Subject: Remote-controlled tracked flail mower

Hello,

We supply and hire out machines to contractors who cut road banks, canal sides and orchards. We want a remote-controlled tracked flail mower with a 1,000 mm head, so that nobody has to stand on the slope. We expect to take 300 a year at up to 12,000 euros each.

It must mow across banks of up to 30 degrees, and climb straight up them for a short way to reach the next row. It should do at least 3 km/h, cut stems to 20 mm, and adjust from 25 mm or lower to at least 150 mm of cut. The head has to follow humps of 40 mm by itself. Verges are often wet, so average ground pressure must stay below 30 kPa.

For our trailers the limits are 400 kg, 1,600 mm long, 1,350 mm wide and 900 mm high. The front will push brush over with up to 400 N. Whatever shields the engine from branches must also take 800 N, because people lean on it.

Our workshops already look after one petrol engine, and we want that one: a V-twin of 764 cc, 18 kW at 3,600 rpm, with a horizontal 25.4 mm shaft, a 6.35 mm key and four M10 feet on 160 x 130 mm. Whatever wears quickly in the drive to the cutters must be changeable with ordinary hand tools and without lifting the engine out.

The emergency stop must meet ISO 13850 and must not depend on software. We will also need a thrown-object test before the first hire.

I understand that you weld, machine, form sheet and assemble in house, and buy from foundries, forges, moulders, extruders, platers and electronics firms.

Regards

**Design reasoning**

**What the bank asks of the machine**

1. **Climbing.** At the 400 kg limit, with rolling resistance taken as 0.1 of the weight, a 30 degree climb needs 3,924 N x (0.50 + 0.087) = 2.3 kN. At an 86 mm sprocket pitch radius that is 99 Nm a side.

2. **Tipping sideways.** The tread's outer edges stand 480 mm from the middle. On 30 degrees the centre of mass would have to lie 480 / tan 30 = 831 mm up to tip the machine, which is above its highest point.

3. **Ground pressure.** Three rollers span 480 mm. Tracks 150 mm wide give 3,924 / (2 x 0.48 x 0.15) = 27 kPa at the mass limit. Tracks of 120 mm would give 34 kPa, so 150 mm it is. They measure 960 mm overall and run inside the 990 mm cut.

**Fitting an 18 kW engine under 900 mm**

4. **Engine in a tub.** The engine stands on a channel inside a folded 4 mm S355 tub, 125 mm below the deck's top. On the deck itself the machine would be about 935 mm high, too much for the trailer. The crankshaft lies across the machine, so belts reach the rotor without a bevel gearbox.

5. **Electrics over the drives.** The two-tier box stands above the gearboxes and batteries. Wholly behind them it would end 150 mm further back and take the length from 1,440 to about 1,590 mm, almost all of the trailer's limit.

**Driving the tracks within the price**

6. **Electric, not hydrostatic.** A hydrostatic drive needs a pump, oil tank, cooler and hoses. Two 850 W worm gearmotors need none of these, which should make them cheaper to buy and fit, and there is no pressure hose to burst on a canal bank. Each gives 2.54 Nm x 30 x 0.78 = 59 Nm rated and 140 Nm peak. That covers the 99 Nm climb for a short time only. A power-off brake on each must hold 3,924 N x 0.50 x 0.086 m / 2 = 84 Nm at its sprocket on 30 degrees. That isn't shown yet: the brake's torque has to be settled with the supplier before release.

7. **Speed.** Nine teeth on a 60 mm track pitch move it 540 mm a turn. At 107 rpm on 24 V that is 3.5 km/h, and at 124 rpm on the charging voltage 4 km/h.

8. **Supply.** Motors, clutch and lift take 71 + 2 + 5 = 78 A rated. A 90 A alternator carries that, with two 12 V, 20 Ah batteries for peaks.

**Turning a rotor that moves up and down**

9. **Countershaft on the pivot.** A belt straight from crank to rotor would see its centre distance change from 554 to 631 mm over the lift. Instead, a countershaft runs through the hollow right-hand pivot, so neither belt stage changes length. A drive in the head's middle would leave an uncut strip. The width limit allows belts outside the right side plate.

10. **Belts.** Each stage has three XPA belts. The weaker stage carries 3 x 8.5 = 25.5 kW, 1.4 times the engine's power. Two steps of 112 to 125 mm give 2,890 rpm and 59 Nm at the rotor.

11. **Rotor.** Thirty-one pairs of hardened 42CrMo4 blades hang on an 89 x 5 mm tube. Each pair sweeps 59 mm on a 31 mm pitch, so the cuts overlap. Tips run on a 271 mm circle at 41 m/s. Pairs are stepped by 135 degrees to spread the blows.

12. **Lift and float.** A 6 kN self-locking electric actuator works on a lever of 201 to 240 mm, so it gives at least 1.2 kNm. The 95 kg head needs about 230 Nm with its mass 250 mm ahead of the pivot. The actuator's pin runs in a 55 mm slot, which lets the skids ride up.

**Branches, hands and petrol**

13. **Front hoop.** It is 25 x 2 mm S355 tube, free for 250 mm above its sockets. With all 400 N on one leg: 400 x 250 / 770 mm³ = 130 MPa. In the middle of its 1,056 mm top: 400 x 1,056 / 4 / 770 = 137 MPa.

14. **Cage.** Rails are 28 x 2 mm and crossbars 25 x 2 mm, in S235. A crossbar leaned on in its middle sees 800 x 606 / 4 / 770 = 157 MPa. A side rail, with 799 mm between its posts, sees 800 x 799 / 4 / 992 = 161 MPa. The tank sits on top, where it is easy to fill.

15. **Stop.** One contact of the stop button drops a self-holding relay that feeds all other coils. The second breaks the main contactor's coil lead. Drives, clutch, lift, fuel and spark stop without software, and releasing the button restarts nothing.

16. **Cables and hose.** Motor leads and the fuel hose are tied to separate bars across the engine opening. Nothing electric rides on the head.

17. **Side belt guard.** Its rim ends 3 mm from the right side plate. At 12 mm a finger fits through, and a plate cut close round the bearings would leave the guard overhanging it by about 40 mm behind and above. So the plate reaches past the guard all round, the rear skid tab sits clear below the rim, and a tongue on the rim fills the slot through which the rotor is lifted in.

**Making 300 a year**

A 30,000 euro press tool would add 100 euros a machine in its first year, so sheet parts use none.

- Tub, deck, hood, plates, boxes and guards: laser-cut and mostly folded. Covers are 2 mm DC01, the hood 3 mm and side plates 6 mm S235. Flanges need room for the bend and open or butted corners.
- Rollers and idlers: sand-cast iron, 2,400 a year, with 3 degrees of draft; bearing seats are bored afterwards.
- Sprockets: laser-cut 20 mm C45, hardened, bore ground.
- Shafts and pins: turned C45. Pulleys: turned cast iron. The three on the countershaft and rotor sit on 1:10 cones, drawn up by end bolts.
- Cage and hoop: sawn, coped or bent tube, welded.
- Rotor: welded, straightened, ground between centres, then balanced to G6.3.
- Blades: laser-cut, bent, hardened and ground.
- Curtain and pads: die-cut rubber.
- Bought: engine, clutch, gearmotors, alternator, actuator, tracks, belts, bearings, tank, batteries, switchgear and radio.

**Putting it together**

1. Weld and coat the structures.
2. Fit gearmotors, axle housings and sprockets, then track units and tracks.
3. Fit actuator, electrical box, alternator and batteries.
4. Bolt on the pivot bracket and receiver post, and lower in the engine.
5. Lift the rotor into the head from below, close the slots and fit bearings and skids.
6. Pin the head on, slide the countershaft through, and fit pulleys, belts and guards.
7. Fit cage, tank and hoop, and tie the cables and hose.

For the first belts, three screws free the front guard and two the clutch guard, the engine slides forward 20 mm and the loosened alternator follows it, which gives about 38 mm of slack. For the side belts, three screws free the guard and the jockey pulley moves back 36 mm.

**Check against the brief**

- Head: met, 1,010 mm inside, 990 mm swept.
- Engine interface: met, 25.4 mm bore, 6.35 mm key and four M10 bolts on 160 x 130 mm.
- 30 degree climb: torque met at peak (99 Nm a side at 400 kg). Continuous climbing is limited to about 15 degrees. Motor heat, grip, and tipping nose-down with the head raised are to be tested.
- Mowing across 30 degrees: static tipping met; grip and the engine's oil supply at that angle to be tested.
- Speed: met, 3.5 km/h on 24 V up to rated torque; slower on a steep climb.
- Stems of 20 mm: to be tested.
- Cut height: met, 19 to 205 mm.
- Humps: met at the lowest cut, where the skids run on the ground, with about 50 mm. Missed at higher cuts: there the actuator carries the head, which rises only once a skid touches. The skids must be made adjustable, to run on the ground at cuts up to 150 mm. The head turns 28 degrees on the way there, so how they drop and tilt has to be worked out.
- Ground pressure: met, 27 kPa at 400 kg.
- Mass: not yet shown. A sum by group gives 95 + 86 + 85 + 50 + 22 + 23 + 12 = 373 kg, which leaves 27 kg for the changes named here and for error, so the first machine must be weighed.
- Size: met as drawn; 1,440 mm long at most, with the head fully raised, 1,182 mm wide, 810 mm high at the filler cap. Chains, lowered skids and tank bows add to this and must stay within the trailer's limits.
- Front push of 400 N: met, 137 MPa.
- 800 N on the cage: met for a downward load, 161 MPa. A sideways push, through posts that stand on one bolt each, is to be tested.
- Changing what wears quickly, the belts: met with hand tools, and the engine stays on its bed. The machine must be raised for the first belts, as the engine's and alternator's bolts are loosened from below. Four welded stands come with it, each made for the whole 400 kg, with heads that slope like the tub's floor and close round its corners, so nobody works under a jack.
- Stop: the machine's own button works without software; conformity with ISO 13850 to be tested. Missed at the transmitter, which stops it only through software: it needs a stop button that cuts a steady radio signal, without which a relay, free of software, opens the same two circuits. Such a radio has to be found, and the relay's room and leads worked out.
- Thrown objects: missed as drawn, and to be tested once chains guard the front. To let tall growth in, the front is open to 173 mm above ground at the lowest cut, and higher with the head raised. Chains must hang across it, far enough ahead to clear the flails when swept back. The hood's edge is only 53 mm outside the flails' circle, so a rail further forward has to be worked out. Such chains end well above the ground at high cuts, so the test must be run at the highest cut too.
- Price: not costed, which must be done against the 12,000 euros before release. Electric drives, tool-free sheet work and bought units serve it.

Trade-offs I accept, save for the changes named:

- The flails pass 33 mm from the track, and 18 mm once the idler is fully forward.
- The front guard's slots are 10 mm wide and the first belts run 18 mm behind its face, so a finger reaches them. The slots must be cut 6 mm wide, which lets in no more than a fingertip.
- The rotor has no brake of its own, only the clutch's drag brake. The run-down must be timed, and a stronger brake fitted if anyone can reach turning flails.
- Five litres last about 35 minutes at full power, taking 0.35 kg/kWh.
- The tank is exposed in a rollover. Its cap has a vent that shuts when turned over, as a plain one would let petrol out. Tube bows over it, in the 90 mm of height left, must protect it. The cage below must be strengthened to carry them, as it is sized for 800 N and the machine may weigh 3.9 kN. That would put 3,900 x 799 / 4 / 992 = 785 MPa on a side rail, so its tubes and feet have to be worked out anew.

The model that follows doesn't have the adjustable skids, the chains, the transmitter's stop, the front guard's narrower slots, or the tank's bows and their stronger cage. All five hold up its release. The stands aren't in it either: they have to be drawn, and made for the first machine, on which the run-down must be timed.

design.py (build123d, millimetres) builds the pieces and their assembly, and ends with product, the parts list, where each made piece names the folder of its shop programs. Its other words: bodies: what moves as one, the first standing still; joins: how the copies of a body hold; joints: a tree, each at 0 in the pose drawn; loops: pins that close a linkage; couples: gears, screws, belts and cables; cables: drawn only; order: each copy with the way it comes from, and how far; show: about six seconds of the product at work; yearly: how many are made in a year; spec: the ratings, loads, sizes and flows of such a product; drives: what moves each axis; tools: tool points with their payload. Part 1 of 4:

FILE: design.py
"""Radio-controlled tracked flail mower with a 1,000 mm head. Front is -x, left is -y."""
import math

from build123d import *


# ---- Axes. Track sizes count from the floor, deck sizes from the sprockets' axis, head sizes from the rotor's axis.
SPROCKET_AT = (872, 222)
DECK_PITCH = 5  # the carrier leans nose down
PIVOT_AT = (-686, 236)  # head pivot and countershaft, on the deck
PIVOT_ON_HEAD = (220, 242)
HEAD_PITCH = 10  # the head is this far up from its skids
CRANK_AT = (-385, 135)
GENERATOR_AT = (-38, 25)
SIDES = (-1, 1)  # left, right

# ---- Fasteners
CLEAR = {3: 3.4, 4: 4.5, 5: 5.5, 6: 6.6, 8: 9, 10: 11, 12: 13}
PITCH = {3: 0.5, 4: 0.7, 5: 0.8, 6: 1, 8: 1.25, 10: 1.5, 12: 1.75, 16: 2}
HEX = {6: (10, 4, 5.2), 8: (13, 5.3, 6.8), 10: (16, 6.4, 8.4), 12: (18, 7.5, 10.8), 16: (24, 10, 14.8)}  # across flats, head, nut
FLANGED = {6: (10, 6.6, 14.2, 1.1), 8: (13, 8.1, 18, 1.2), 10: (15, 9.2, 22.3, 1.5), 12: (16, 11.5, 26.6, 1.8)}  # DIN 6921: flats, height, flange, its edge
CLINCH, STANDOFF_HOLE = {4: (5.4, 7.9, 2), 6: (8.7, 11, 4)}, 4.2  # clinch nuts: hole, body, height
END_THREAD, END_DEPTH = 10, 26  # tapped hole in a shaft's end
CENTRE_DEPTH, THREAD_CENTRE_DEPTH = 4, 10  # 60 degree centres in a shaft's end, plain and at the mouth of its thread
END_WASHER = (11, 33, 5)  # bore, outside, thickness; hardened, as it bridges the hub's bore
KEY_SEAT = {6: (3.5, 2.8), 8: (4, 3.3), 6.35: (3.2, 3.4)}  # DIN 6885 and 1/4 inch: depth in shaft and hub
COVER_T, COVER_R, COVER_PLAY = 2, 2, 0.4  # boxes and guards; the play takes up folding and paint
PLATE_T, PLATE_R = 4, 4  # tub, deck and beams

# ---- Tub and deck
TUB_FRONT, TUB_REAR, TUB_HALF, TUB_BOTTOM, TUB_TOP = -655, 160, 280, -80, 121
FLOOR, DECK_TOP, TUB_INSIDE = TUB_BOTTOM + PLATE_T, TUB_TOP + PLATE_T, TUB_HALF - PLATE_T
WALL_T = 8
RIB_T, RIB_DEPTH, RIB_Z = 10, 44, 73  # leads the head's push and pull into the side walls
DECK_HALF, DECK_REAR = 338, 250
DECK_OUTLINE = [(TUB_FRONT, -292), (-630, -DECK_HALF, 10), (205, -DECK_HALF, 20), (DECK_REAR, -268, 20), (DECK_REAR, 268, 20), (205, DECK_HALF, 20), (-630, DECK_HALF, 10), (TUB_FRONT, 292)]
BAY_FRONT, BAY_REAR, BAY_LEFT, BAY_RIGHT = -620, 8, -228, 247  # the engine's opening; belts pass between its right edge and the clutch
WELL_RIGHT = 80  # behind the hose's bar the deck covers the generator's belt
HOSE_BAR_X, LOOM_BAR_X, TIE_BAR_WIDTH = -123, -60, 24  # strips of the deck across the opening, which keep petrol and current apart
LOOM_Y, HOSE_TIE_Y = (-158, 20, 158), (-60, 200)
TIE_T, TIE_WIDTH, LOOM_R, HOSE_D = 1.3, 4.8, 10, 9
ACCESS = {8: 22, 10: 28}  # slots for a socket under bolts that are driven from below
MEMBER_X, MEMBER_T, MEMBER_SNIPE = -144, 8, 16  # ties the rear track mounts together and carries the engine's bed
DOUBLER_T, DOUBLER_WIDTH, REAR_DOUBLER_TOP = 10, 128, 8  # inside the walls at the track mounts
BED_T, BED_R, BED_Y = 5, 6, (-115, 95)  # a channel from the front wall to the cross member
DRAIN_D, TUB_DRAINS = 8, [(TUB_FRONT + 20, way * 180) for way in SIDES]
ENGINE_BOLTS = [(CRANK_AT[0] + x, y) for x in (-80, 80) for y in (-75, 55)]
ENGINE_SLOT, ENGINE_FOOT, ENGINE_JACK = 50, 100, (-545, 55)  # 25 forward to fit belts, 25 back to tighten them by the jack bolt
JACK_ACCESS = 28  # a socket reaches the engine's jack bolt through the front wall
GENERATOR_SLOT = (-20, 45)  # forward and back; it follows the engine
REAR_FLANGE, REAR_SCREWS = 28, [(146, -45), (146, 90)]
EARTH_STUD = (-278, 95)  # in the left wall

# ---- Tracks
TRACK_Y, TRACK_WIDTH, TRACK_LINKS, TRACK_CARCASS, TRACK_TREAD, TRACK_CORD = 405, 150, 32, 18, 12, 10  # 32 x 60 = 1920 on the cord, taut as drawn
TRACK_MARGIN, TRACK_EDGE, TREAD_SWEEP = 30, 8, 9  # the carcass thins toward its edges; the tread's blocks slant into chevrons
ROLLER_D, IDLER_D, WHEEL_WIDTH, WHEEL_RIM = 110, 125, 82, 12
ROLLER_Z, IDLER_AT = TRACK_CARCASS + TRACK_TREAD + ROLLER_D / 2, (206, 107)  # at the lowest cut the flails pass 33 from the tread, and 18 at full take-up
ROLLER_X = [352 + 240 * k for k in range(3)]
WHEEL_HUB, WHEEL_BORE, WHEEL_BEARING = 62, 40, (20, 47, 14)  # 6204
WHEEL_DRAFT, WHEEL_FILLET, SEAT_TIGHT = 3, 5, 0.02  # the wheels are sand-cast; seats of turning outer rings are N7, against a shoulder
BEAM_HALF, BEAM_BOTTOM, BEAM_TOP = 60, 58, 146
BEAM_FOLD = BEAM_TOP - PLATE_T - PLATE_R
BEAM_SIDE = [(150, BEAM_BOTTOM, 30), (852, BEAM_BOTTOM, 10), (888, BEAM_FOLD), (888, BEAM_TOP), (168, BEAM_TOP), (168, BEAM_FOLD), (150, 118)]
IDLER_SLOT, IDLER_NOTCH, SPROCKET_NOTCH = (156, 242), (293, 88), (800, 70)  # the idler goes 30 back to change a track
TAB_SLOT = (427, 505, 32)  # from, to, width; its front end stops the fork after 15 of take-up, 30 of track
AXLE_LENGTH, AXLE_THREAD = 2 * (BEAM_HALF - PLATE_T), 12
SPACER_D, SPACER_LENGTH = 26, 14.9
FORK_T, FORK_HALF, FORK_BACK, FORK_Z = 6, 55, 443, (101, 136)
TAB_T, TAB_WIDTH, TAB_TOP = 12, 30, 180
TENSION_X, TENSION_Z, TENSION_T, TENSION_BOLT = 510, 168, 10, 100
MOUNT_X, MOUNT_T, MOUNT_SIZE, MOUNT_Z = (412, 735), 10, (124, 76), 184
MOUNT_HOLES = [(x, z) for x in (-47, 47) for z in (-19, 19)]
GUSSET_T, GUSSET_X, GUSSET_REACH = 8, 23, 378
UPRIGHT_X, UPRIGHT_Y, UPRIGHT_TOP = (762, 884), 356, 185  # stiffens the beam beside the sprocket's notch
SPROCKET_TEETH, SPROCKET_ROOT, SPROCKET_TIP, SPROCKET_T, TOOTH_WIDTH = 9, 76, 96, 20, (30, 12)
SPROCKET_HOLES = (5, 50, 22)  # count, radius, diameter

# ---- Track drive
GEARBOX_WIDTH, GEARBOX_HALF, GEARBOX_CENTRES, OUTPUT_LENGTH = 103, 72, 63, 112  # worm gearbox size 63
GEARBOX_Y = TUB_INSIDE - GEARBOX_WIDTH / 2
OUTPUT_D, OUTPUT_HUB = 40, (50, 60)
GEARBOX_BOLTS = [(47.5 * math.cos(math.radians(a)), 47.5 * math.sin(math.radians(a))) for a in (45, 135, 225, 315)]  # M8 on a 95 circle
MOTOR_FACE, MOTOR_SIZE, MOTOR_LENGTH, BRAKE_LENGTH = -95, 98, 122, 28
SHAFT_D, COLLAR_D = 25, 33  # the shaft's own collar and the loose one clamp the 6205's inner ring, clear of its rounded corners
SPROCKET_BORE, SPROCKET_DRILL = SHAFT_D + 0.03, 24.5
AXLE_BEARING, AXLE_BEARING_Y = (25, 52, 15), 372  # 6205
SPROCKET_Y = TRACK_Y - SPROCKET_T / 2
OUTPUT_Y = (GEARBOX_Y - OUTPUT_LENGTH / 2, GEARBOX_Y + OUTPUT_LENGTH / 2)
SHAFT_Y, SHAFT_FLOAT = OUTPUT_Y[0] + 1.5, 2  # the 6205 alone locates the shaft, which slides in the gearbox's hollow one
DRIVE_KEYS = ((GEARBOX_Y - SHAFT_Y, 50), (TRACK_Y - SHAFT_Y, 20))  # middle and length
REGISTER_DEPTH = 6  # the housing's spigot centres in the gearbox's 60 H8 register
HOUSING_D, HOUSING_SPIGOT, HOUSING_BORE, HOUSING_Y, HOUSING_END = 68, 60, 44, TUB_INSIDE - REGISTER_DEPTH + 0.5, 393.5
AXLE_FLANGE_D, AXLE_FLANGE_T = 120, 12
BORE_CLIP = (55, 2.15, 2)  # DIN 472 52 x 2: groove, its width, ring
BRIDGE_HALF, BRIDGE_X, BRIDGE_WEB, BRIDGE_TOP, BRIDGE_T = TUB_INSIDE - GEARBOX_WIDTH, (-104, 62), -59, 50, 6
GENERATOR_D, GENERATOR_SPAN, GENERATOR_Y = 130, 52, (-15, 75)
GENERATOR_BOLTS = [(GENERATOR_AT[0] + way * GENERATOR_SPAN / 2, y) for way in SIDES for y in GENERATOR_Y]
BATTERY, BATTERY_X, BATTERY_BOLT_Y = (77, 181, 167), 115, 208
STRAP_WIDTH, STRAP_X, PAD_T, PAD_SQUEEZE = 30, 102, 4, 1

# ---- Head pivot and lift
PIVOT_D, PIVOT_FLANGE, PIVOT_FLANGE_T, PIVOT_BORE = 40, 72, 6, 30
PIVOT_SCREWS = [(28 * math.cos(math.radians(a)), 28 * math.sin(math.radians(a))) for a in (90, 210, 330)]
CHEEK_T, CHEEK_R, CHEEK_Y = 15, 40, (-137, 243)  # inner faces of the pins' flanges
BASE_T, BASE_Y, BASE_Z = 8, (-176, 274), (38, DECK_TOP)
BASE_BOLTS = [(y, z) for y in (-158, -95, 215) for z in (56, 100)]
BUSH_D, BUSH_FLANGE, BUSH_FLANGE_T, ARM_T = 46, 54, 3, 15
PIVOT_PLAY, PIVOT_FLOAT = 0.6, 2.5  # the left pin locates the head; the right side takes up the weldments' scatter
ARM_Y = [y + CHEEK_T + BUSH_FLANGE_T + gap for y, gap in zip(CHEEK_Y, (PIVOT_PLAY, PIVOT_FLOAT))]
SHAFT_CLIP = (37.5, 1.85, 1.75)  # DIN 471 40 x 1.75: groove, its width, ring
ACTUATOR_AT, ACTUATOR_Y, LEVER_PIN = (-337, -35), -236, (215, 2)
ACTUATOR_CLOSED, ACTUATOR_STROKE, ACTUATOR_BODY, ACTUATOR_PIN, CLEVIS_T, CLEVIS_GAP = 375, 150, 298, 10.2, 6, 27.5
HEAD_FLOAT = 55  # the head's weight keeps the ram's pin at the front of a slot this long, so the skids ride over a hump of 50
ACTUATOR_WINDOW = (56, 116, -5)  # width, height, middle
GUARD_SCREW = (-635, 175)  # reached through the belts' loop

# ---- Head
HEAD_HALF, SIDE_T, HOOD_T, HOOD_R, HOOD_TOP, HOOD_REAR = 505, 6, 3, 4, 174, 160
HEAD_OUT = HEAD_HALF + SIDE_T
HOOD_SECTION = [(HOOD_REAR, 35), (HOOD_REAR, 142), (128, HOOD_TOP), (-35, HOOD_TOP), (-96, 142), (-163, 52), (-188, 48), (-188, 20)]
CROSS_SIZE, CROSS_WALL, CROSS_R, CROSS_Z = 60, 5, 10, 115
CROSS_X = HOOD_REAR + CROSS_SIZE / 2
SIDE_ARCH = [(-164, 52), (-108, 137), (-5, 180)]
SIDE_BOTTOM = [(-190, 52, 2), (-190, 24), (-174, 12), (-152, -37, 40), (-70, -116, 80), (-20, -131), (20, -131), (62, -122, 80), (184, -50, 6)]
LEFT_REAR = [(184, 51, 3), (214, 51, 4), (214, 82), (229, 82, 4), (229, 148, 12), (174, 148), (130, 180, 12)]
RIGHT_REAR = [(240, -37, 6), (294, 14, 6), (312, 263, 6), (264, 320, 6), (188, 328, 6), (54, 180, 10)]  # 4 outside the side guard
ROTOR_SLOT = 40
UNIT_SIZE, UNIT_BOLTS, UNIT_FLANGE, UNIT_HUB, UNIT_RING, UNIT_GRUB = 95, 70, 14, 27, (1.7, 35.8), 30.8  # UCF205
UNIT_HOLES = [(a * UNIT_BOLTS / 2, b * UNIT_BOLTS / 2) for b in SIDES for a in SIDES]
FILLER_HALF, FILLER_Z = 52, (-131, -14)
SKID_CENTRE, SKID_R, SKID_T, SKID_WIDTH, SKID_Y, SKID_ARC, SKID_NOSE, SKID_TAIL = (12, 58), 212, 6, 65, 516, (195, 292), 44, 85
SKID_TAB_ANGLES, SKID_TAB_WIDTH, SKID_TAB_HOLES, SKID_TAB_BACK = (205, 236), 25, (38, 45), 20  # the rear tab clears the side guard's rim
HOOP_AT, HOOP_LEAN, HOOP_D, HOOP_WALL, HOOP_R, HOOP_HEIGHT, HOOP_FOOT = (-73, 66), 30, 25, 2, 75, 322, 4
RAIL_D, RAIL_HEIGHTS = 22, (140, 228)
SOCKET_D, SOCKET_WALL, SOCKET_LENGTH, SOCKET_BOLTS, SOCKET_TURN, WELD_NUT = 34, 4, 72, (17, 55), 35, 4
HOOP_HALF = HEAD_OUT + SOCKET_D / 2
TOP_X, TOP_END_X, TOP_HALF, TOP_HEIGHT, TOP_FOOT = (-8, 128), 100, 455, 21, 22  # the cover on the hood
TOP_SCREWS = [(TOP_X[0] - 13, y) for y in (-435, -145, 145, 435)] + [(82, way * (TOP_HALF + 13)) for way in SIDES]
SHAFT_GUARD = (48, 2, 187)  # diameter, wall, length
CURTAIN_HALF, CURTAIN_Z, CURTAIN_T, CURTAIN_BOLT_Z, CURTAIN_BOLT_Y = 320, (-95, 64), 5, 52, (-290, -100, 100, 290)

# ---- Rotor
ROTOR_D, ROTOR_WALL, ROTOR_HALF = 89, 5, 486
DISC_T, END_DISC_D, STUB_D, STUB_Y = 6, 110, 35, 400
DISC_SPIGOT = (ROTOR_D - 2 * ROTOR_WALL - 0.2, 8)  # centres the end disc in the tube
STUB_FLOAT = 3  # the shoulders stand clear of the bearings, whose grub screws locate the rotor
STUB_RELIEF = (24.5, 2.5)  # diameter and width; the grinding wheel runs out in it
INNER_DISC_Y, PLUG_WELD, PLUG_WELD_ANGLES = 408, 8, (60, 180, 300)
FLAILS, FLAIL_PITCH, FLAIL_STEP, FLAIL_RADIUS, FLAIL_SWING = 31, 31, 135, 66, 109  # a chevron from the middle outward, in eight rows
LUG_T, LUG_WIDTH, LUG_R = 6, 40, 14
FLAIL_BUSH = (16, 10.2, 9.5)  # outside, bore, length
LUG_GAP = FLAIL_BUSH[2] + 0.3  # set by the welding jig, with room for the lugs' powder coat; the bolt draws them on to the bush
BLADE_T, BLADE_WIDTH, BLADE_R, BLADE_ANGLE, BLADE_SHANK, BLADE_LEG, BLADE_HOLE, BLADE_BEVEL = 4, 30, 10, 40, 32, 36, 16.5, 35
# The rotor is balanced in two planes to ISO 21940 G6.3 at 2,890 rpm, with flails matched to 1 g. Each weight is cut down and welded
# on where the balancing machine asks; as drawn the two make up for the flail that the middle flail's row lacks.
BALANCE_WEIGHT, BALANCE_Y = (64, 38, 12), 448

# ---- Belts and pulleys
A_SECTION = (12.7, 10, 2.75, 13.75)  # ISO 4183 SPA: top width, height, pitch line below the top, groove depth
GROOVE_ANGLE, GROOVE_PITCH, BELTS, PULLEY_WIDTH = 34, 15, 3, 50  # three belts of 8.5 kW a stage: 1.4 times the engine's power
WIDE_GROOVE_ANGLE, WIDE_GROOVE_OVER = 38, 118  # ISO 4183 SPA: on pulleys over this pitch diameter, at the same pitch width
PULLEY_FACE = ((78, 2), (40, 5))  # diameter and depth of the steps in a pulley's outer face
TAPER, PULLEY_BORE = 10, 22  # the end bolts draw the pulleys on to 1:10 cones; keyways count from this diameter
CONE_LENGTH, CONE_KEY = PULLEY_WIDTH - PULLEY_FACE[1][1] - 2, 22  # from the cone's large end
LARGE_PULLEY, SMALL_PULLEY, CRANK_PULLEY, GENERATOR_PULLEY = 125, 112, 112, 80  # pitch diameters
FIRST_Y, SIDE_Y, CRANK_PULLEY_Y, CRANK_PULLEY_WIDTH = 179, 550, 105, 26  # left faces of the pulleys
CRANK_D, CRANK_KEY, PULLEY_KEY = 25.4, 6.35, (6, 32)
JOCKEY_AT, JOCKEY_BORE, JOCKEY_BEARING = (186, 52), 30, (15, 35, 11)  # a grooved wheel of the small pulley's size inside the slack span, on two 6202
SLIDER_T, SLIDER_WIDTH, SLIDER_BOLTS, SLIDER_ANGLE, STUD_D, STUD_NECK = 10, 40, (-102, -72), -42, 25, 20
SLIDER_SLOT = (SLIDER_BOLTS[0] - 30, SLIDER_BOLTS[1] + 36)  # 30 on to take up wear, 36 back to fit belts
JACK_AT, JACK_HEIGHT, JACK_LUG, JACK_BOLT = 56, 22, (30, 34, 10), 100  # the bolt draws the jockey's stud outward
SIDE_GUARD = [(-72, 36), (-82, -5), (-55, -60), (20, -78), (238, -33), (290, 16), (308, 262), (262, 316), (190, 324)]
SIDE_GUARD_Y, SIDE_GUARD_DEPTH, GUARD_POST_D, GUARD_POSTS = 618, 104, 16, [(49, 88), (142, 194), (100, 22)]
GUARD_SEAM = -431  # between the front guard and the clutch's
FRONT_GUARD = [(-766, 195), (PIVOT_AT[0], 195), (PIVOT_AT[0], 135), (-600, 135), (-600, DECK_TOP), (GUARD_SEAM - 1, DECK_TOP), (GUARD_SEAM - 1, 232), (-636, 300), (-724, 327), (-766, 250)]
CLUTCH_GUARD, CLUTCH_GUARD_DEPTH = [(GUARD_SEAM + 1, DECK_TOP), (-139, DECK_TOP), (-139, 155), (-320, 232), (GUARD_SEAM + 1, 232)], 145
FRONT_GUARD_DEPTH, FRONT_GUARD_FOOT, FOOT_SCREWS = 73, 28, [(x, 259) for x in (-570, -460, -400, -170)]
GUARD_SLOTS = [(-572 + 34 * k, 228 - 13 * k) for k in range(4)], [(-566 + 34 * k, 172 - 8 * k) for k in range(4)]  # the upper and the lower row

# ---- Cage and tank
CAGE_D, CAGE_WALL, CAGE_HALF, CROSSBAR_D = 28, 2, 303, 25
CAGE_FRONT, CAGE_REAR, CAGE_KNEE, CAGE_TOP, CAGE_SLOPE = -604, 195, 390, 510, 45
CAGE_BROW = CAGE_FRONT + (CAGE_TOP - CAGE_KNEE) / math.tan(math.radians(CAGE_SLOPE))
CROSSBAR_X = (-470, -160, 177)
PLUG_COLLAR, PLUG_LENGTH = 3, 24
BEARER, BEARER_HOOK = (365, 24, 5), 30  # the front end hooks round its crossbar
TANK, TANK_X, TANK_UP, TANK_DOWN, TANK_RIM = (262, 306), 0, 42, 36, 27
TANK_SPACER, TANK_PAD_D = (6.4, 10, 5), 20  # the bolts clamp on steel spacers inside the rubber pads
TANK_PAD = TANK_SPACER[2] + PAD_SQUEEZE
TANK_BOLTS = [(TANK_X + x, y) for y in (-171, 171) for x in (-115, 115)]  # the tank hangs 6 clear of its bearers
BEARER_Z = CAGE_TOP + CROSSBAR_D / 2
TANK_Z = BEARER_Z + BEARER[2] + TANK_SPACER[2]

# ---- Electrical box and receiver post
BOX_X, BOX_HALF, BOX_TIER = (14, 250), 228, 87
UPPER_Z = DECK_TOP + BOX_TIER
SEAL_GAP, SEAL_SQUEEZE, SEAL_GRIP, SEAL_LIP, SEAL_WIDTH = 3, 0.8, 6, 1, 8  # the upper tier presses on a seal round the lower one's rim
BOX_DRAINS = [(28, way * 212) for way in SIDES]  # at the floor's low edge
LID_FRONT, LID_RIDGE, LID_REAR, LID_LIP, LID_SIDE_LIP, LID_SCREW_Y = 280, (110, 292), 254, 18, 14, (-110, 110)
SWITCH_X, SWITCH_Z, SWITCH_HOLE = [48 + 51 * k for k in range(3)], 178, 22.3
VENT_GRID, VENT_PITCH, VENT_D, VENT_Z = (21, 5), 11, 7, 168
DRIVER_PLATE_T, PILLAR_LENGTH, PILLAR_THREAD = 5, 80, 14
PILLARS = [(x, y) for x in (34, 230) for y in (-160, 160)]
INLETS, INLET_D, INLET_ROOM, RISERS = [(50, -100), (50, 0), (50, 100)], 40, 52, [(50, -50), (50, 55)]  # cable holes
PLATE_TOP = DECK_TOP + COVER_T + DRIVER_PLATE_T
DRIVER, DRIVERS_AT = (110, 84, 44), [(175, -98), (175, 98)]
FUSE, FUSE_AT, CONTACTOR, CONTACTOR_AT = (26, 56, 28), (106, 0), (44, 50, 52), (160, 0)
BREAKER, BREAKER_AT, EQUALISER, EQUALISER_AT, BUSBAR, BUSBAR_AT = (32, 56, 44), (224, 0), (80, 46, 28), (165, 192), (50, 18, 16), (72, 196)
CONTROL_FUSE, CONTROL_FUSES_AT = (24, 30, 18), [(98, 84), (98, -84)]
LEVER_SLOT, LEVER_Z = (20, 14), PLATE_TOP + BREAKER[2] / 2  # width and travel; the breaker's lever stands out through the rear wall
UNIT_FOOT, UNIT_EAR = 4, 7
BOARD, BOARD_AT, BOARD_EDGE, BOARD_LIFT = (140, 200, 1.6), (165, 10), 5, 8
BOARD_HOLES = [(a * (BOARD[0] / 2 - BOARD_EDGE), b * (BOARD[1] / 2 - BOARD_EDGE)) for a in SIDES for b in (-1, 0, 1)]
TERMINALS = {name: (-63, y) for name, y in (  # on the board
    ("selector", -83), ("key", -65), ("stop", -42), ("contactor", -24), ("load supply", -12), ("lift", 12), ("clutch", 24), ("supply", 36), ("12 V", 48), ("engine", 63), ("right driver", 81))}
TERMINALS.update({"left driver": (-42, -89), "receiver": (-25.25, -89)})
POST_X, POST_WIDTH, POST_HEIGHT, POST_DEPTH, POST_HEAD, POST_RIB, POST_FOOT = -98, 122, 226, 76, 122, 12, 30
POST_SCREW, ANTENNA_AT, ANTENNA_D = (170, 62), (-28, 204), 16  # height and depth; on the outer face
RECEIVER, RECEIVER_SCREWS = (84, 60, 26), [(-20, 136), (20, 136)]
POST_FEET = [(POST_X + x, BAY_LEFT + 19) for x in (-32, 32)]

DECK = Pos(SPROCKET_AT[0], 0, SPROCKET_AT[1]) * Rot(0, -DECK_PITCH, 0)
HEAD = Pos((DECK * Pos(PIVOT_AT[0], 0, PIVOT_AT[1])).position) * Rot(0, HEAD_PITCH, 0) * Pos(-PIVOT_ON_HEAD[0], 0, -PIVOT_ON_HEAD[1])
UP = (Align.CENTER, Align.CENTER, Align.MIN)


# ---- Places

def across(x, y, z, way=-1):
    """Z across the machine, to the left (-1) or right (1)."""
    return Location(Plane((x, y, z), (1, 0, 0), (0, way, 0)))


def along(x, y, z, way=1):
    """Z to the rear (1) or front (-1), Y up."""
    return Location(Plane((x, y, z), (0, way, 0), (way, 0, 0)))


def under(x, y, z):
    return Location((x, y, z), (180, 0, 0))


def polar(radius, angle, centre=(0, 0)):
    return centre[0] + radius * math.cos(math.radians(angle)), centre[1] + radius * math.sin(math.radians(angle))


def on_deck(x, z):
    """A place above the floor, in deck sizes."""
    p = (DECK.inverse() * Pos(x, 0, z)).position
    return p.X, p.Z


def heading(a, b):
    return math.degrees(math.atan2(b[1] - a[1], b[0] - a[0]))


# ---- Sketches and features that many pieces share

def outline(points):
    """A polygon; a corner's third number rounds it."""
    with BuildSketch() as sketch:
        Polygon(*[p[:2] for p in points], align=None)
        for x, y, *radius in points:
            if radius:
                fillet(sketch.vertices().sort_by_distance((x, y, 0))[0], radius[0])
    return sketch.sketch


def corner(before, at, after, first, second):
    """Where two edges meet once they are moved to their left by first and second."""
    a, b = math.radians(heading(before, at)), math.radians(heading(at, after))
    slide = (first * math.cos(b - a) - second) / math.sin(b - a)
    return at[0] - first * math.sin(a) + slide * math.cos(a), at[1] + first * math.cos(a) + slide * math.sin(a)


def strip(points, t, r):
    """The section of folded sheet: t thick to the left of the points, r inside each bend."""
    near, far = [points[0]], [polar(t, heading(*points[:2]) + 90, points[0])]
    for before, at, after in zip(points, points[1:], points[2:]):
        left = math.sin(math.radians(heading(at, after) - heading(before, at))) > 0
        near.append((*at, r + t * left))
        far.append((*corner(before, at, after, t, t), r + t * (not left)))
    return outline([*near, points[-1], polar(t, heading(*points[-2:]) + 90, points[-1]), *far[::-1]])


def prism(sketch, plane, start, end, mode=Mode.ADD):
    extrude(plane.offset(start) * sketch, amount=end - start, dir=plane.z_dir, mode=mode)


def holes(places, d, plane=Plane.XY, start=-2000, end=2000, travel=0, angle=0):
    """Round holes, or slots with that travel."""
    with BuildSketch() as sketch:
        with Locations(*places):
            SlotCenterToCenter(travel, d, rotation=angle) if travel else Circle(d / 2)
    prism(sketch.sketch, plane, start, end, Mode.SUBTRACT)


def block(x, y, z, mode=Mode.ADD):
    with Locations(((x[0] + x[1]) / 2, (y[0] + y[1]) / 2, (z[0] + z[1]) / 2)):
        Box(abs(x[1] - x[0]), abs(y[1] - y[0]), abs(z[1] - z[0]), mode=mode)


def rod(place, d, length, mode=Mode.ADD):
    with Locations(place):
        Cylinder(d / 2, length, align=UP, mode=mode)


def rectangle(x, y, *radius):
    return [(x[0], y[0], *radius), (x[1], y[0], *radius), (x[1], y[1], *radius), (x[0], y[1], *radius)]


def flange(start, end, height, wings=(0, 0), plane=Plane.XY, t=COVER_T, r=COVER_R):
    """Folds a flange up (or down) from the edge start to end; wings lengthen it past the bend to close a corner."""
    length, way = math.dist(start, end), heading(start, end)
    section = plane.location * Pos(*end) * Rot(0, 0, way - 90) * Plane.XZ.location
    points = [(-1, 0), (r + t, 0), (r + t, height)] if height > 0 else [(r + t, t + height), (r + t, t), (-1, t)]
    prism(strip(points, t, r), Plane(section), 0, length)
    if any(wings):
        prism(outline(rectangle((r, r + t), (r + t, height))), Plane(section), -wings[1], length + wings[0])


def pan(points, heights, t=COVER_T, r=COVER_R):
    """A sheet of that outline with a flange of each height on the edge that leaves each point (0: none)."""
    count = len(points)
    inset = [(r + t) * bool(h) for h in heights]
    base = [corner(points[k - 1], points[k], points[(k + 1) % count], inset[k - 1], inset[k]) for k in range(count)]
    prism(outline(base), Plane.XY, 0, t)
    for k, height in enumerate(heights):
        if height:
            a, b = base[k], base[(k + 1) % count]
            way, ends, wings = heading(a, b), [], []
            for other in (k - 1, (k + 1) % count):
                turn = math.radians(heading(base[other], base[(other + 1) % count]) - way)
                ends.append(t / 2 * bool(heights[other]))
                wings.append((t / 2 + r * abs(math.tan(turn / 2)) - 0.2) * (min(height, heights[other]) > 0))
            flange(polar(ends[0], way, a), polar(-ends[1], way, b), height, wings, t=t, r=r)


def turned(outside, inside=()):
    """Revolves a profile about Z. Both lists are (diameter, z), with z rising; a third number rounds the corner."""
    inside = inside or [(0, outside[0][1]), (0, outside[-1][1])]
    revolve(Plane.XZ * outline([(d / 2, *rest) for d, *rest in [*outside, *inside[::-1]]]), Axis.Z)


def shaft(steps, edge=1):
    """A profile from (diameter, from z, to z) steps, chamfered wherever a step faces an end."""
    points, thickest = [], max(range(len(steps)), key=lambda k: steps[k][0])
    for k, (d, start, end) in enumerate(steps):
        first = min(edge, (d - steps[k - 1][0]) / 6) if k else edge
        last = min(edge, (d - steps[k + 1][0]) / 6) if k < len(steps) - 1 else edge
        points += [(d - 2 * first, start), (d, start + first)] if k <= thickest else [(d, start)]
        points += [(d, end - last), (d - 2 * last, end)] if k >= thickest else [(d, end)]
    return points


def bore(steps, edge=0.5):
    """The same for a through bore, chamfered at both mouths."""
    points = [(d, z) for d, start, end in steps for z in (start, end)]
    (d0, z0), (d1, z1) = points[0], points[-1]
    return [(d0 + 2 * edge, z0), (d0, z0 + edge), *points[1:-1], (d1, z1 - edge), (d1 + 2 * edge, z1)]


def tapped(place, d, depth):
    """A blind tapped hole along the place's Z, drilled four pitches deeper than its thread."""
    core, full = d - PITCH[d], depth + 4 * PITCH[d]
    profile = [(0, 0), (d / 2, 0), (d / 2, depth), (core / 2, depth), (core / 2, full), (0, full + core / 2 / math.tan(math.radians(70)))]
    revolve(place * (Plane.XZ * outline(profile)), Axis(place.position, Plane(place).z_dir), mode=Mode.SUBTRACT)


def centre_hole(place, depth):
    """A 60 degree centre along the place's Z."""
    with Locations(place):
        Cone(depth * math.tan(math.radians(30)), 0, depth, align=UP, mode=Mode.SUBTRACT)


def keyseat(d, width, middle, length):
    """A round-ended keyway on the +X side of a shaft."""
    holes([(0, middle)], width, Plane.YZ, d / 2 - KEY_SEAT[width][0], d, length - width, 90)


def keyway(d, width):
    block((0, d / 2 + KEY_SEAT[width][1]), (-width / 2, width / 2), (-500, 500), Mode.SUBTRACT)


def loop(wheels, offset=0):
    """The path of a belt anticlockwise round (x, y, radius) wheels."""
    wheels = [(x, y, r + offset) for x, y, r in wheels]
    normals = [heading(a, b) - 90 + math.degrees(math.asin(max(-1, min(1, round((a[2] - b[2]) / math.dist(a[:2], b[:2]), 9))))) for a, b in zip(wheels, [*wheels[1:], wheels[0]])]
    edges = []
    for k, (wheel, following) in enumerate(zip(wheels, [*wheels[1:], wheels[0]])):
        wrap = (normals[k] - normals[k - 1]) % 360
        edges.append(Edge.make_three_point_arc(*[polar(wheel[2], normals[k - 1] + wrap * f, wheel) for f in (0, 0.5, 1)]))
        a, b = polar(wheel[2], normals[k], wheel), polar(following[2], normals[k], following)
        if math.dist(a, b) > 0.01:
            edges.append(Edge.make_line(a, b))
    return Wire(edges)


# ---- Chassis

MOUNT_BOLTS = [(x + dx, MOUNT_Z + dz) for x in MOUNT_X for dx, dz in MOUNT_HOLES]
BATTERY_BOLTS = [(STRAP_X, way * BATTERY_BOLT_Y) for way in SIDES]
DOUBLER_X = [round(on_deck(x, MOUNT_Z)[0]) for x in MOUNT_X]


def generator_slots(d):
    holes([(GENERATOR_AT[0] + sum(GENERATOR_SLOT) / 2, y) for y in GENERATOR_Y], d, travel=GENERATOR_SPAN + GENERATOR_SLOT[1] - GENERATOR_SLOT[0])


def make_tub():
    with BuildPart() as tub:
        prism(strip([(-TUB_HALF, TUB_TOP), (-TUB_HALF, TUB_BOTTOM), (TUB_HALF, TUB_BOTTOM), (TUB_HALF, TUB_TOP)], PLATE_T, PLATE_R), Plane.YZ, TUB_FRONT, TUB_REAR)
        holes([(0, 0)], HOUSING_SPIGOT + 1, Plane.XZ)
        holes(GEARBOX_BOLTS, CLEAR[8], Plane.XZ)
        holes([on_deck(*p) for p in MOUNT_BOLTS], CLEAR[10], Plane.XZ)
        holes(REAR_SCREWS, CLINCH[6][0], Plane.XZ)
        holes([EARTH_STUD], CLEAR[6], Plane.XZ, start=0)
        holes(ENGINE_BOLTS, ACCESS[10], travel=ENGINE_SLOT)
        generator_slots(ACCESS[8])
        holes(TUB_DRAINS, 2 * DRAIN_D)
        holes(BATTERY_BOLTS, CLEAR[8])
    return tub.part


def make_front_wall():
    with BuildPart() as wall:
        prism(outline([(-TUB_INSIDE, FLOOR, PLATE_R + 1), (TUB_INSIDE, FLOOR, PLATE_R + 1), (TUB_INSIDE, TUB_TOP), (-TUB_INSIDE, TUB_TOP)]), Plane.XY, 0, WALL_T)
        width, height, middle = ACTUATOR_WINDOW
        holes([(ACTUATOR_Y, middle)], width, travel=height - width, angle=90)
        holes(BASE_BOLTS, CLEAR[10])
        holes([(ENGINE_JACK[1], TENSION_Z - BEAM_TOP)], JACK_ACCESS)
    return wall.part


def make_wall_rib():
    with BuildPart() as rib:
        prism(outline(rectangle((0, RIB_DEPTH), (-TUB_INSIDE, TUB_INSIDE))), Plane.XY, 0, RIB_T)
    return rib.part


def make_front_doubler(x=DOUBLER_X[0], top=TUB_TOP, bolts=MOUNT_BOLTS[:4]):  # carries the mount's moment into floor and deck
    with BuildPart() as plate:
        prism(outline(rectangle((x - DOUBLER_WIDTH / 2, x + DOUBLER_WIDTH / 2), (FLOOR + PLATE_R, top))), Plane.XY, 0, DOUBLER_T)
        holes([on_deck(*p) for p in bolts], 10)
    return plate.part


def make_rear_doubler():
    return make_front_doubler(DOUBLER_X[1], REAR_DOUBLER_TOP, MOUNT_BOLTS[4:])


def make_cross_member():  # water runs through its sniped corners
    half = TUB_INSIDE - DOUBLER_T
    with BuildPart() as member:
        prism(outline([(MEMBER_SNIPE - half, FLOOR), (half - MEMBER_SNIPE, FLOOR), (half, FLOOR + MEMBER_SNIPE), (half, 0), (-half, 0), (-half, FLOOR + MEMBER_SNIPE)]), Plane.XY, 0, MEMBER_T)
    return member.part


CAGE_FEET = [(x, way * CAGE_HALF) for way in SIDES for x in (CAGE_FRONT, CAGE_REAR)]


def make_deck():
    post, bar = [(x - width / 2, x + width / 2) for x, width in ((POST_X, POST_WIDTH), (HOSE_BAR_X, TIE_BAR_WIDTH))]
    tongue = [(post[0], BAY_LEFT, 3), (post[0], BAY_LEFT + POST_FOOT, 5), (post[1], BAY_LEFT + POST_FOOT, 5), (post[1], BAY_LEFT, 3)]
    well = [(BAY_REAR, BAY_LEFT, 10), (BAY_REAR, WELL_RIGHT, 10), (bar[0], WELL_RIGHT)]
    with BuildPart() as deck:
        prism(outline(DECK_OUTLINE), Plane.XY, 0, PLATE_T)
        prism(outline([(BAY_FRONT, BAY_LEFT, 10), *tongue, *well, (bar[0], BAY_RIGHT, 3), (BAY_FRONT, BAY_RIGHT, 10)]), Plane.XY, 0, PLATE_T, Mode.SUBTRACT)
        for x in (HOSE_BAR_X, LOOM_BAR_X):
            block((x - TIE_BAR_WIDTH / 2, x + TIE_BAR_WIDTH / 2), (BAY_LEFT, WELL_RIGHT), (0, PLATE_T))
        holes([(LOOM_BAR_X, y + way * (LOOM_R + 2.2)) for y in LOOM_Y for way in SIDES], 4, travel=TIE_WIDTH + 1)  # for cable ties
        holes([(bar[1] + 2, HOSE_TIE_Y[1])], 4, travel=TIE_WIDTH + 1, angle=90)
        holes(CAGE_FEET, CLEAR[10])
        holes(INLETS, INLET_ROOM)
        holes(BOX_DRAINS, DRAIN_D)
        holes(PILLARS, CLEAR[6])
        holes(POST_FEET + FOOT_SCREWS, CLINCH[6][0])
    return deck.part


def make_engine_bed():
    left, right = BED_Y
    with BuildPart() as bed:
        prism(strip([(right, FLOOR), (right, 0), (left, 0), (left, FLOOR)], BED_T, BED_R), Plane.YZ, TUB_FRONT + WALL_T, MEMBER_X)
        holes(ENGINE_BOLTS, CLEAR[10], travel=ENGINE_SLOT)
    return bed.part


def make_actuator_tab():
    foot = FLOOR - ACTUATOR_AT[1]
    with BuildPart() as tab:
        prism(outline([(-15, foot), (130, foot), (130, foot + 8), (10, 15, 14), (-15, 15, 14)]), Plane.XY, 0, CLEVIS_T)
        holes([(0, 0)], ACTUATOR_PIN + 0.1)
    return tab.part


def make_rear_cover():
    half = TUB_HALF + COVER_PLAY + COVER_T
    front, back = TUB_REAR + 2 * COVER_T - REAR_FLANGE, TUB_REAR + 2 * COVER_T
    with BuildPart() as cover:
        prism(strip([(front, -half), (back, -half), (back, half), (front, half)], COVER_T, COVER_R), Plane.XY, TUB_BOTTOM, TUB_TOP - 1)
        holes(REAR_SCREWS, CLEAR[6], Plane.XZ)
        holes([(y, 60) for y in range(-120, 121, 30)], 8, Plane.YZ, travel=50, angle=90)  # battery vents
    return cover.part


def make_generator_bridge():
    with BuildPart() as bridge:
        section = [(-BRIDGE_HALF, BRIDGE_TOP), (-BRIDGE_HALF, BRIDGE_WEB), (BRIDGE_HALF, BRIDGE_WEB), (BRIDGE_HALF, BRIDGE_TOP)]
        prism(strip(section, BRIDGE_T, BRIDGE_T), Plane.YZ, *BRIDGE_X)
        holes(GEARBOX_BOLTS, CLEAR[8], Plane.XZ)
        holes([(BRIDGE_X[0], 0)], 44, Plane.XZ, travel=-2 * BRIDGE_X[0])  # slides over the gearboxes' hollow shafts
        generator_slots(CLEAR[8])
    return bridge.part


def make_battery_tray():
    half = BATTERY[0] / 2 + COVER_T + COVER_R
    with BuildPart() as tray:
        prism(strip([(-half, 22), (-half, 0), (half, 0), (half, 22)], COVER_T, COVER_R), Plane.XZ, -BATTERY_BOLT_Y - 18, BATTERY_BOLT_Y + 18)
        holes([(x - BATTERY_X, y) for x, y in BATTERY_BOLTS], CLEAR[8])
    return tray.part


STRAP_TOP = BATTERY[2] + PAD_T - PAD_SQUEEZE + COVER_T


def make_battery_strap():
    side, top, foot = BATTERY[1] + 0.2, STRAP_TOP, BATTERY_BOLT_Y + 14
    with BuildPart() as strap:
        section = [(foot, COVER_T), (side + COVER_T, COVER_T), (side + COVER_T, top), (-side - COVER_T, top), (-side - COVER_T, COVER_T), (-foot, COVER_T)]
        prism(strip(section, COVER_T, COVER_R), Plane.YZ, -STRAP_WIDTH / 2, STRAP_WIDTH / 2)
        holes([(0, y) for _, y in BATTERY_BOLTS], CLEAR[8])
    return strap.part


PAD_OUTLINE = rectangle((-STRAP_WIDTH / 2, STRAP_WIDTH / 2), (10 - BATTERY[1], BATTERY[1] - 10), 3)


def make_battery_pad():
    with BuildPart() as pad:
        prism(outline(PAD_OUTLINE), Plane.XY, 0, PAD_T)
    return pad.part


# ---- Head pivot

def make_pivot_base():
    with BuildPart() as base:
        prism(outline(rectangle(BASE_Y, BASE_Z, 4)), Plane.XY, 0, BASE_T)
        holes(BASE_BOLTS, CLEAR[10])
    return base.part


def make_pivot_cheek():
    x, z = PIVOT_AT
    face = TUB_FRONT - BASE_T
    points = [(face - 12, BASE_Z[0] + 4), (face, BASE_Z[0] + 4), (face, DECK_TOP), (-622, DECK_TOP), (-622, 190, 20), (x + CHEEK_R, z + CHEEK_R, 38), (x - CHEEK_R, z + CHEEK_R, 38), (x - CHEEK_R, z - 25, 38), (face - 12, 150, 20)]
    with BuildPart() as cheek:
        prism(outline([(p[0] - x, p[1] - z, *p[2:]) for p in points]), Plane.XY, 0, CHEEK_T)
        holes([(0, 0)], PIVOT_D)
        holes(PIVOT_SCREWS + [(GUARD_SCREW[0] - x, GUARD_SCREW[1] - z)], 6)
    return cheek.part


PIVOT_REACH = PIVOT_FLANGE_T + CHEEK_T + BUSH_FLANGE_T + ARM_T + 2 * PIVOT_PLAY
SLEEVE_OUTSIDE = shaft([(PIVOT_FLANGE, 0, PIVOT_FLANGE_T), (PIVOT_D - 0.05, PIVOT_FLANGE_T, PIVOT_REACH - 1)])
SLEEVE_INSIDE = bore([(PIVOT_BORE, 0, PIVOT_REACH - 1)])
PIN_OUTSIDE = shaft([(PIVOT_FLANGE, 0, PIVOT_FLANGE_T), (PIVOT_D - 0.05, PIVOT_FLANGE_T, PIVOT_REACH + 7)])
BUSH_OUTSIDE = shaft([(BUSH_FLANGE, 0, BUSH_FLANGE_T), (BUSH_D + 0.06, BUSH_FLANGE_T, BUSH_FLANGE_T + ARM_T)], 0.5)
BUSH_INSIDE = bore([(PIVOT_D + 0.05, 0, BUSH_FLANGE_T + ARM_T)])


def make_pivot_sleeve():  # the countershaft runs through it
    with BuildPart() as sleeve:
        turned(SLEEVE_OUTSIDE, SLEEVE_INSIDE)
        holes([(x, -y) for x, y in PIVOT_SCREWS], CLEAR[6])
    return sleeve.part


def make_pivot_pin():
    with BuildPart() as pin:
        turned(PIN_OUTSIDE)
        turned_groove(SHAFT_CLIP[0], PIVOT_D + 2, PIVOT_REACH, SHAFT_CLIP[1])
        holes([(x, -y) for x, y in PIVOT_SCREWS], CLEAR[6])
    return pin.part


def turned_groove(small, large, start, width):
    revolve(Plane.XZ * outline(rectangle((small / 2, large / 2), (start, start + width))), Axis.Z, mode=Mode.SUBTRACT)


def make_pivot_bush():
    with BuildPart() as bush:
        turned(BUSH_OUTSIDE, BUSH_INSIDE)
    return bush.part


def make_pivot_arm(half=34, radius=30):
    top = CROSS_Z + CROSS_SIZE / 2 - PIVOT_ON_HEAD[1]
    front, rear = (CROSS_X - PIVOT_ON_HEAD[0] + way * (CROSS_SIZE / 2 - CROSS_R + 3) for way in SIDES)
    with BuildPart() as arm:
        prism(outline([(front, top), (rear, top), (rear, top + 12), (half, -half - 8, 10), (half, half, radius), (-half, half, radius), (min(front, -half - 1), -40, 30)]), Plane.XY, 0, ARM_T)
        holes([(0, 0)], BUSH_D)
    return arm.part


def make_bearing_arm():  # the right pivot arm carries the countershaft's inner bearing
    with BuildPart() as arm:
        add(make_pivot_arm(UNIT_SIZE / 2 + 3, 12))
        holes(UNIT_HOLES, 10)
    return arm.part


def make_lift_lever():
    x, z = LEVER_PIN
    rear, bottom = CROSS_X + CROSS_SIZE / 2, CROSS_Z - CROSS_SIZE / 2
    points = [(x - 16, z - 16, 15), (x + HEAD_FLOAT + 16, z - 16, 15), (x + HEAD_FLOAT + 16, z + 14, 15), (rear + 18, bottom), (rear + 10, CROSS_Z + 18), (rear, CROSS_Z + 18), (rear, bottom, CROSS_R), (rear - 48, bottom), (rear - 48, bottom - 12)]
    with BuildPart() as lever:
        prism(outline([(p[0] - x, p[1] - z, *p[2:]) for p in points]), Plane.XY, 0, CLEVIS_T)
        holes([(HEAD_FLOAT / 2, 0)], ACTUATOR_PIN + 0.1, travel=HEAD_FLOAT)
    return lever.part


# ---- Track units

def make_track_beam():
    (front, _, _), (rear, _) = BEAM_SIDE[0], BEAM_SIDE[3]
    with BuildPart() as beam:
        prism(strip([(BEAM_HALF, BEAM_BOTTOM), (BEAM_HALF, BEAM_TOP), (-BEAM_HALF, BEAM_TOP), (-BEAM_HALF, BEAM_BOTTOM)], PLATE_T, PLATE_R), Plane.YZ, front, rear)
        prism(outline(BEAM_SIDE), Plane.XZ, -TRACK_WIDTH, TRACK_WIDTH, Mode.INTERSECT)
        for x, width in (((front - 20, IDLER_NOTCH[0]), IDLER_NOTCH[1]), ((SPROCKET_NOTCH[0], rear + 20), SPROCKET_NOTCH[1]), (TAB_SLOT[:2], TAB_SLOT[2])):
            prism(outline(rectangle(x, (-width / 2, width / 2), 3)), Plane.XY, BEAM_BOTTOM, BEAM_TOP, Mode.SUBTRACT)
        holes([(x, ROLLER_Z) for x in ROLLER_X], CLEAR[AXLE_THREAD], Plane.XZ)
        holes([(sum(IDLER_SLOT) / 2, IDLER_AT[1])], CLEAR[AXLE_THREAD], Plane.XZ, travel=IDLER_SLOT[1] - IDLER_SLOT[0] - CLEAR[AXLE_THREAD])
    return beam.part


def make_mount_plate():
    with BuildPart() as plate:
        with BuildSketch():
            RectangleRounded(*MOUNT_SIZE, 6)
        extrude(amount=MOUNT_T)
        holes(MOUNT_HOLES, CLEAR[10])
    return plate.part


def make_mount_gusset():
    """X runs outward from the machine's middle."""
    inner, wall, top, low = TUB_HALF + MOUNT_T, TRACK_Y - BEAM_HALF, MOUNT_Z + MOUNT_SIZE[1] / 2 - 5, MOUNT_Z - MOUNT_SIZE[1] / 2 + 5
    points = [(inner, low), (inner + 8, low), (wall - 12, BEAM_BOTTOM + 22), (wall, BEAM_BOTTOM + 22), (wall, BEAM_TOP, PLATE_T + PLATE_R), (GUSSET_REACH, BEAM_TOP), (GUSSET_REACH, BEAM_TOP + 8), (inner + 8, top, 10), (inner, top)]
    with BuildPart() as gusset:
        prism(outline(points), Plane.XY, 0, GUSSET_T)
    return gusset.part


def make_beam_upright():
    (front, rear), top = UPRIGHT_X, UPRIGHT_TOP - BEAM_TOP
    with BuildPart() as upright:
        prism(outline([(0, 0), (rear - front, 0), (rear - front, top, 12), (0, top)]), Plane.XY, 0, PLATE_T)
    return upright.part


def make_tension_bracket():
    top = TENSION_Z - BEAM_TOP + 19
    with BuildPart() as bracket:
        prism(outline([(-36, 0), (36, 0), (18, top, 8), (-18, top, 8)]), Plane.XY, 0, TENSION_T)
        holes([(0, TENSION_Z - BEAM_TOP)], CLEAR[12])
    return bracket.part


def make_fork_leg():
    low, high, back = FORK_Z[0] - IDLER_AT[1], FORK_Z[1] - IDLER_AT[1], FORK_BACK - IDLER_AT[0]
    with BuildPart() as leg:
        prism(outline([(-20, -20, 18), (30, -20, 20), (70, low, 20), (back, low), (back, high), (20, high, 20), (-20, 20, 16)]), Plane.XY, 0, FORK_T)
        holes([(0, 0)], WHEEL_BEARING[0] + 0.3)
    return leg.part


def make_fork_tab():
    half, (low, high) = TAB_WIDTH / 2, FORK_Z
    with BuildPart() as tab:
        prism(outline([(-FORK_HALF, low), (FORK_HALF, low), (FORK_HALF, high), (half, high, 4), (half, TAB_TOP, 5), (-half, TAB_TOP, 5), (-half, high, 4), (-FORK_HALF, high)]), Plane.XY, 0, TAB_T)
    return tab.part


def wheel_profiles(d, seat_end):
    """Twin flanges that run outside the track's guide lugs; the bearings end at seat_end from the middle."""
    half, rim, seat = WHEEL_WIDTH / 2, WHEEL_WIDTH / 2 - WHEEL_RIM, seat_end - WHEEL_BEARING[2]
    root, tight = rim - (d - WHEEL_HUB) / 2 * math.tan(math.radians(WHEEL_DRAFT)), WHEEL_BEARING[1] - SEAT_TIGHT
    right = [(WHEEL_HUB, root, WHEEL_FILLET), (d, rim), (d, half - 1.5), (d - 3, half)]
    return [(dia, -z, *r) for dia, z, *r in right[::-1]] + right, bore([(tight, -half, -seat), (WHEEL_BORE, -seat, seat), (tight, seat, half)])


ROLLER_SEAT = AXLE_LENGTH / 2 - SPACER_LENGTH - 0.1
IDLER_SEAT = FORK_HALF - FORK_T - SPACER_LENGTH - 0.1
AXLE_D = WHEEL_BEARING[0] - 0.02  # g6: the inner rings stand still and push on by hand
AXLE_OUTSIDE = shaft([(AXLE_D, -AXLE_LENGTH / 2, AXLE_LENGTH / 2)])
AXLE_DEPTH = 24
SPACER_PROFILES = shaft([(SPACER_D, 0, SPACER_LENGTH)], 0.3), bore([(WHEEL_BEARING[0] + 0.5, 0, SPACER_LENGTH)], 0.3)


def make_roller():
    with BuildPart() as roller:
        turned(*wheel_profiles(ROLLER_D, ROLLER_SEAT))
    return roller.part


def make_idler():
    with BuildPart() as idler:
        turned(*wheel_profiles(IDLER_D, IDLER_SEAT))
    return idler.part


def make_wheel_axle():
    with BuildPart() as axle:
        turned(AXLE_OUTSIDE)
        for end in (Pos(0, 0, -AXLE_LENGTH / 2), under(0, 0, AXLE_LENGTH / 2)):
            tapped(end, AXLE_THREAD, AXLE_DEPTH)
    return axle.part


def make_wheel_spacer():
    with BuildPart() as spacer:
        turned(*SPACER_PROFILES)
    return spacer.part


def make_sprocket_blank():
    root, tip = (w / 2 for w in TOOTH_WIDTH)
    foot = math.sqrt(SPROCKET_ROOT ** 2 - root ** 2)
    count, radius, d = SPROCKET_HOLES
    tooth = outline([(0, 0), (foot, -root), (SPROCKET_TIP, -tip, 5), (SPROCKET_TIP, tip, 5), (foot, root)])
    with BuildPart() as sprocket:
        with BuildSketch():
            Circle(SPROCKET_ROOT)
            with PolarLocations(0, SPROCKET_TEETH):
                add(tooth)
            with PolarLocations(radius, count, start_angle=180 / count):
                Circle(d / 2, mode=Mode.SUBTRACT)
            Circle(SPROCKET_DRILL / 2, mode=Mode.SUBTRACT)
        extrude(amount=SPROCKET_T)
    return sprocket.part

def make_sprocket():
    with BuildPart() as sprocket:
        add(make_sprocket_blank())
        holes([(0, 0)], SPROCKET_BORE)
        keyway(SHAFT_D, 8)
    return sprocket.part


SHAFT_STEPS = [y - SHAFT_Y for y in (SHAFT_Y, OUTPUT_Y[1] + SHAFT_FLOAT, AXLE_BEARING_Y, SPROCKET_Y + SPROCKET_T - 1)]
SHAFT_OUTSIDE = shaft([(d, *span) for d, span in zip((SHAFT_D - 0.02, COLLAR_D, SHAFT_D + 0.015), zip(SHAFT_STEPS, SHAFT_STEPS[1:]))])  # m5 under the bearing
SHAFT_KEYSEATS = [DRIVE_KEYS[0], (DRIVE_KEYS[1][0], DRIVE_KEYS[1][1] + 9)]  # the outer one runs out at the end


def make_drive_shaft():
    with BuildPart() as axle:
        turned(SHAFT_OUTSIDE)
        centre_hole(Pos(), CENTRE_DEPTH)
        tapped(under(0, 0, SHAFT_STEPS[-1]), END_THREAD, END_DEPTH)
        for middle, length in SHAFT_KEYSEATS:
            keyseat(SHAFT_D, 8, middle, length)
    return axle.part


HOUSING_STEP, HOUSING_SEAT, HOUSING_LENGTH = (y - HOUSING_Y for y in (TUB_HALF + AXLE_FLANGE_T, AXLE_BEARING_Y, HOUSING_END))
HOUSING_PROFILES = shaft([(HOUSING_SPIGOT - 0.02, 0, HOUSING_STEP), (HOUSING_D, HOUSING_STEP, HOUSING_LENGTH)]), bore([(HOUSING_BORE, 0, HOUSING_SEAT), (AXLE_BEARING[1], HOUSING_SEAT, HOUSING_LENGTH)])
COLLAR_LENGTH = SPROCKET_Y - AXLE_BEARING_Y - AXLE_BEARING[2]
COLLAR_PROFILES = shaft([(COLLAR_D, 0, COLLAR_LENGTH)], 0.3), bore([(SHAFT_D + 0.2, 0, COLLAR_LENGTH)], 0.3)


def make_axle_housing():  # its seat is bored true to spigot and flange after welding
    with BuildPart() as housing:
        turned(*HOUSING_PROFILES)
        turned_groove(AXLE_BEARING[1] - 2, BORE_CLIP[0], HOUSING_SEAT + AXLE_BEARING[2], BORE_CLIP[1])
    return housing.part


def make_axle_flange():
    with BuildPart() as plate:
        Cylinder(AXLE_FLANGE_D / 2, AXLE_FLANGE_T, align=UP)
        holes([(0, 0)], HOUSING_SPIGOT + 0.3)
        holes(GEARBOX_BOLTS, CLEAR[8])
    return plate.part


def make_end_washer():  # holds a hub on a shaft's end
    with BuildPart() as washer:
        Cylinder(END_WASHER[1] / 2, END_WASHER[2], align=UP)
        holes([(0, 0)], END_WASHER[0])
    return washer.part


def make_sprocket_collar():
    with BuildPart() as collar:
        turned(*COLLAR_PROFILES)
    return collar.part


# ---- Head

SKID_INSIDE = math.sqrt((SKID_R - SKID_T) ** 2 - (SKID_TAB_WIDTH / 2) ** 2)
SKID_TABS = [(polar(SKID_INSIDE - SKID_TAB_HOLES[0], a, SKID_CENTRE), a) for a in SKID_TAB_ANGLES]
SKID_TABS += [(polar(SKID_TAB_BACK, SKID_ARC[1] + 90, polar(SKID_R - SKID_T - SKID_TAB_HOLES[1], SKID_ARC[1], SKID_CENTRE)), SKID_ARC[1])]
SLIDER_HOLES = [polar(s, SLIDER_ANGLE, JOCKEY_AT) for s in SLIDER_BOLTS]
COUNTER_HOLES = [(PIVOT_ON_HEAD[0] + x, PIVOT_ON_HEAD[1] + z) for x, z in UNIT_HOLES]


def make_hood():
    with BuildPart() as hood:
        prism(strip(HOOD_SECTION, HOOD_T, HOOD_R), Plane.XZ, -HEAD_HALF, HEAD_HALF)
        holes(TOP_SCREWS, CLEAR[6], start=HOOD_TOP - HOOD_T - 1)
        holes([(y, CURTAIN_BOLT_Z) for y in CURTAIN_BOLT_Y], CLEAR[8], Plane.YZ, start=0)
    return hood.part


def make_side_plate_left(rear=LEFT_REAR):
    body = outline([SIDE_ARCH[0], *SIDE_BOTTOM, *rear, SIDE_ARCH[2]])
    with BuildPart() as plate:
        with BuildSketch():
            with BuildLine():
                ThreePointArc(*SIDE_ARCH)
                Polyline(SIDE_ARCH[2], (0, 0), SIDE_ARCH[0])
            make_face()
            add(body)
        extrude(amount=SIDE_T, dir=(0, 0, 1))
        holes([(0, -100)], ROTOR_SLOT, travel=200, angle=90)  # the rotor comes in from below
        holes(UNIT_HOLES + [at for at, _ in SKID_TABS], CLEAR[10])
    return plate.part


def make_side_plate_right():
    with BuildPart() as plate:
        add(make_side_plate_left(RIGHT_REAR))
        holes([PIVOT_ON_HEAD], ROTOR_SLOT)
        holes(COUNTER_HOLES + SLIDER_HOLES, CLEAR[10])
        holes(GUARD_POSTS, CLEAR[8])
    return plate.part


def make_cross_tube():
    with BuildPart() as tube:
        with BuildSketch():
            RectangleRounded(CROSS_SIZE, CROSS_SIZE, CROSS_R)
            RectangleRounded(CROSS_SIZE - 2 * CROSS_WALL, CROSS_SIZE - 2 * CROSS_WALL, CROSS_R - CROSS_WALL, mode=Mode.SUBTRACT)
        extrude(amount=HEAD_HALF, both=True)
    return tube.part


def make_filler_plate():
    with BuildPart() as plate:
        prism(outline([(-FILLER_HALF, FILLER_Z[0] + 8, 8), (0, FILLER_Z[0] - 3, 150), (FILLER_HALF, FILLER_Z[0] + 8, 8), (FILLER_HALF, FILLER_Z[1], 3), (-FILLER_HALF, FILLER_Z[1], 3)]), Plane.XY, 0, PLATE_T)
        holes([(0, 0)], ROTOR_SLOT)
        holes([(x, z + 20) for x, z in UNIT_HOLES[:2]], CLEAR[10], travel=40, angle=90)  # slides up under the lower bearing bolts
    return plate.part


def make_skid():
    start, end = SKID_ARC
    nose = Plane((*polar(SKID_R, start), 0), (0, 0, 1), (*polar(1, start), 0))
    with BuildPart() as skid:
        with BuildSketch():
            with BuildLine():
                tips = []
                for r in (SKID_R, SKID_R - SKID_T):
                    CenterArc((0, 0), r, start, end - start)
                    tips.append((polar(SKID_NOSE, start - 90, polar(r, start)), polar(SKID_TAIL, end + 90, polar(r, end))))
                    Line(polar(r, start), tips[-1][0])
                    Line(polar(r, end), tips[-1][1])
                Line(tips[0][0], tips[1][0])
                Line(tips[0][1], tips[1][1])
            make_face()
        extrude(amount=SKID_WIDTH / 2, both=True)
        fillet(skid.edges().filter_by(Axis(nose.origin, nose.z_dir)).sort_by(Axis(nose.origin, nose.y_dir))[-2:], 8)
        holes([(0, SKID_NOSE - 16)], 8, nose, -2 * SKID_T, SKID_T)
    return skid.part
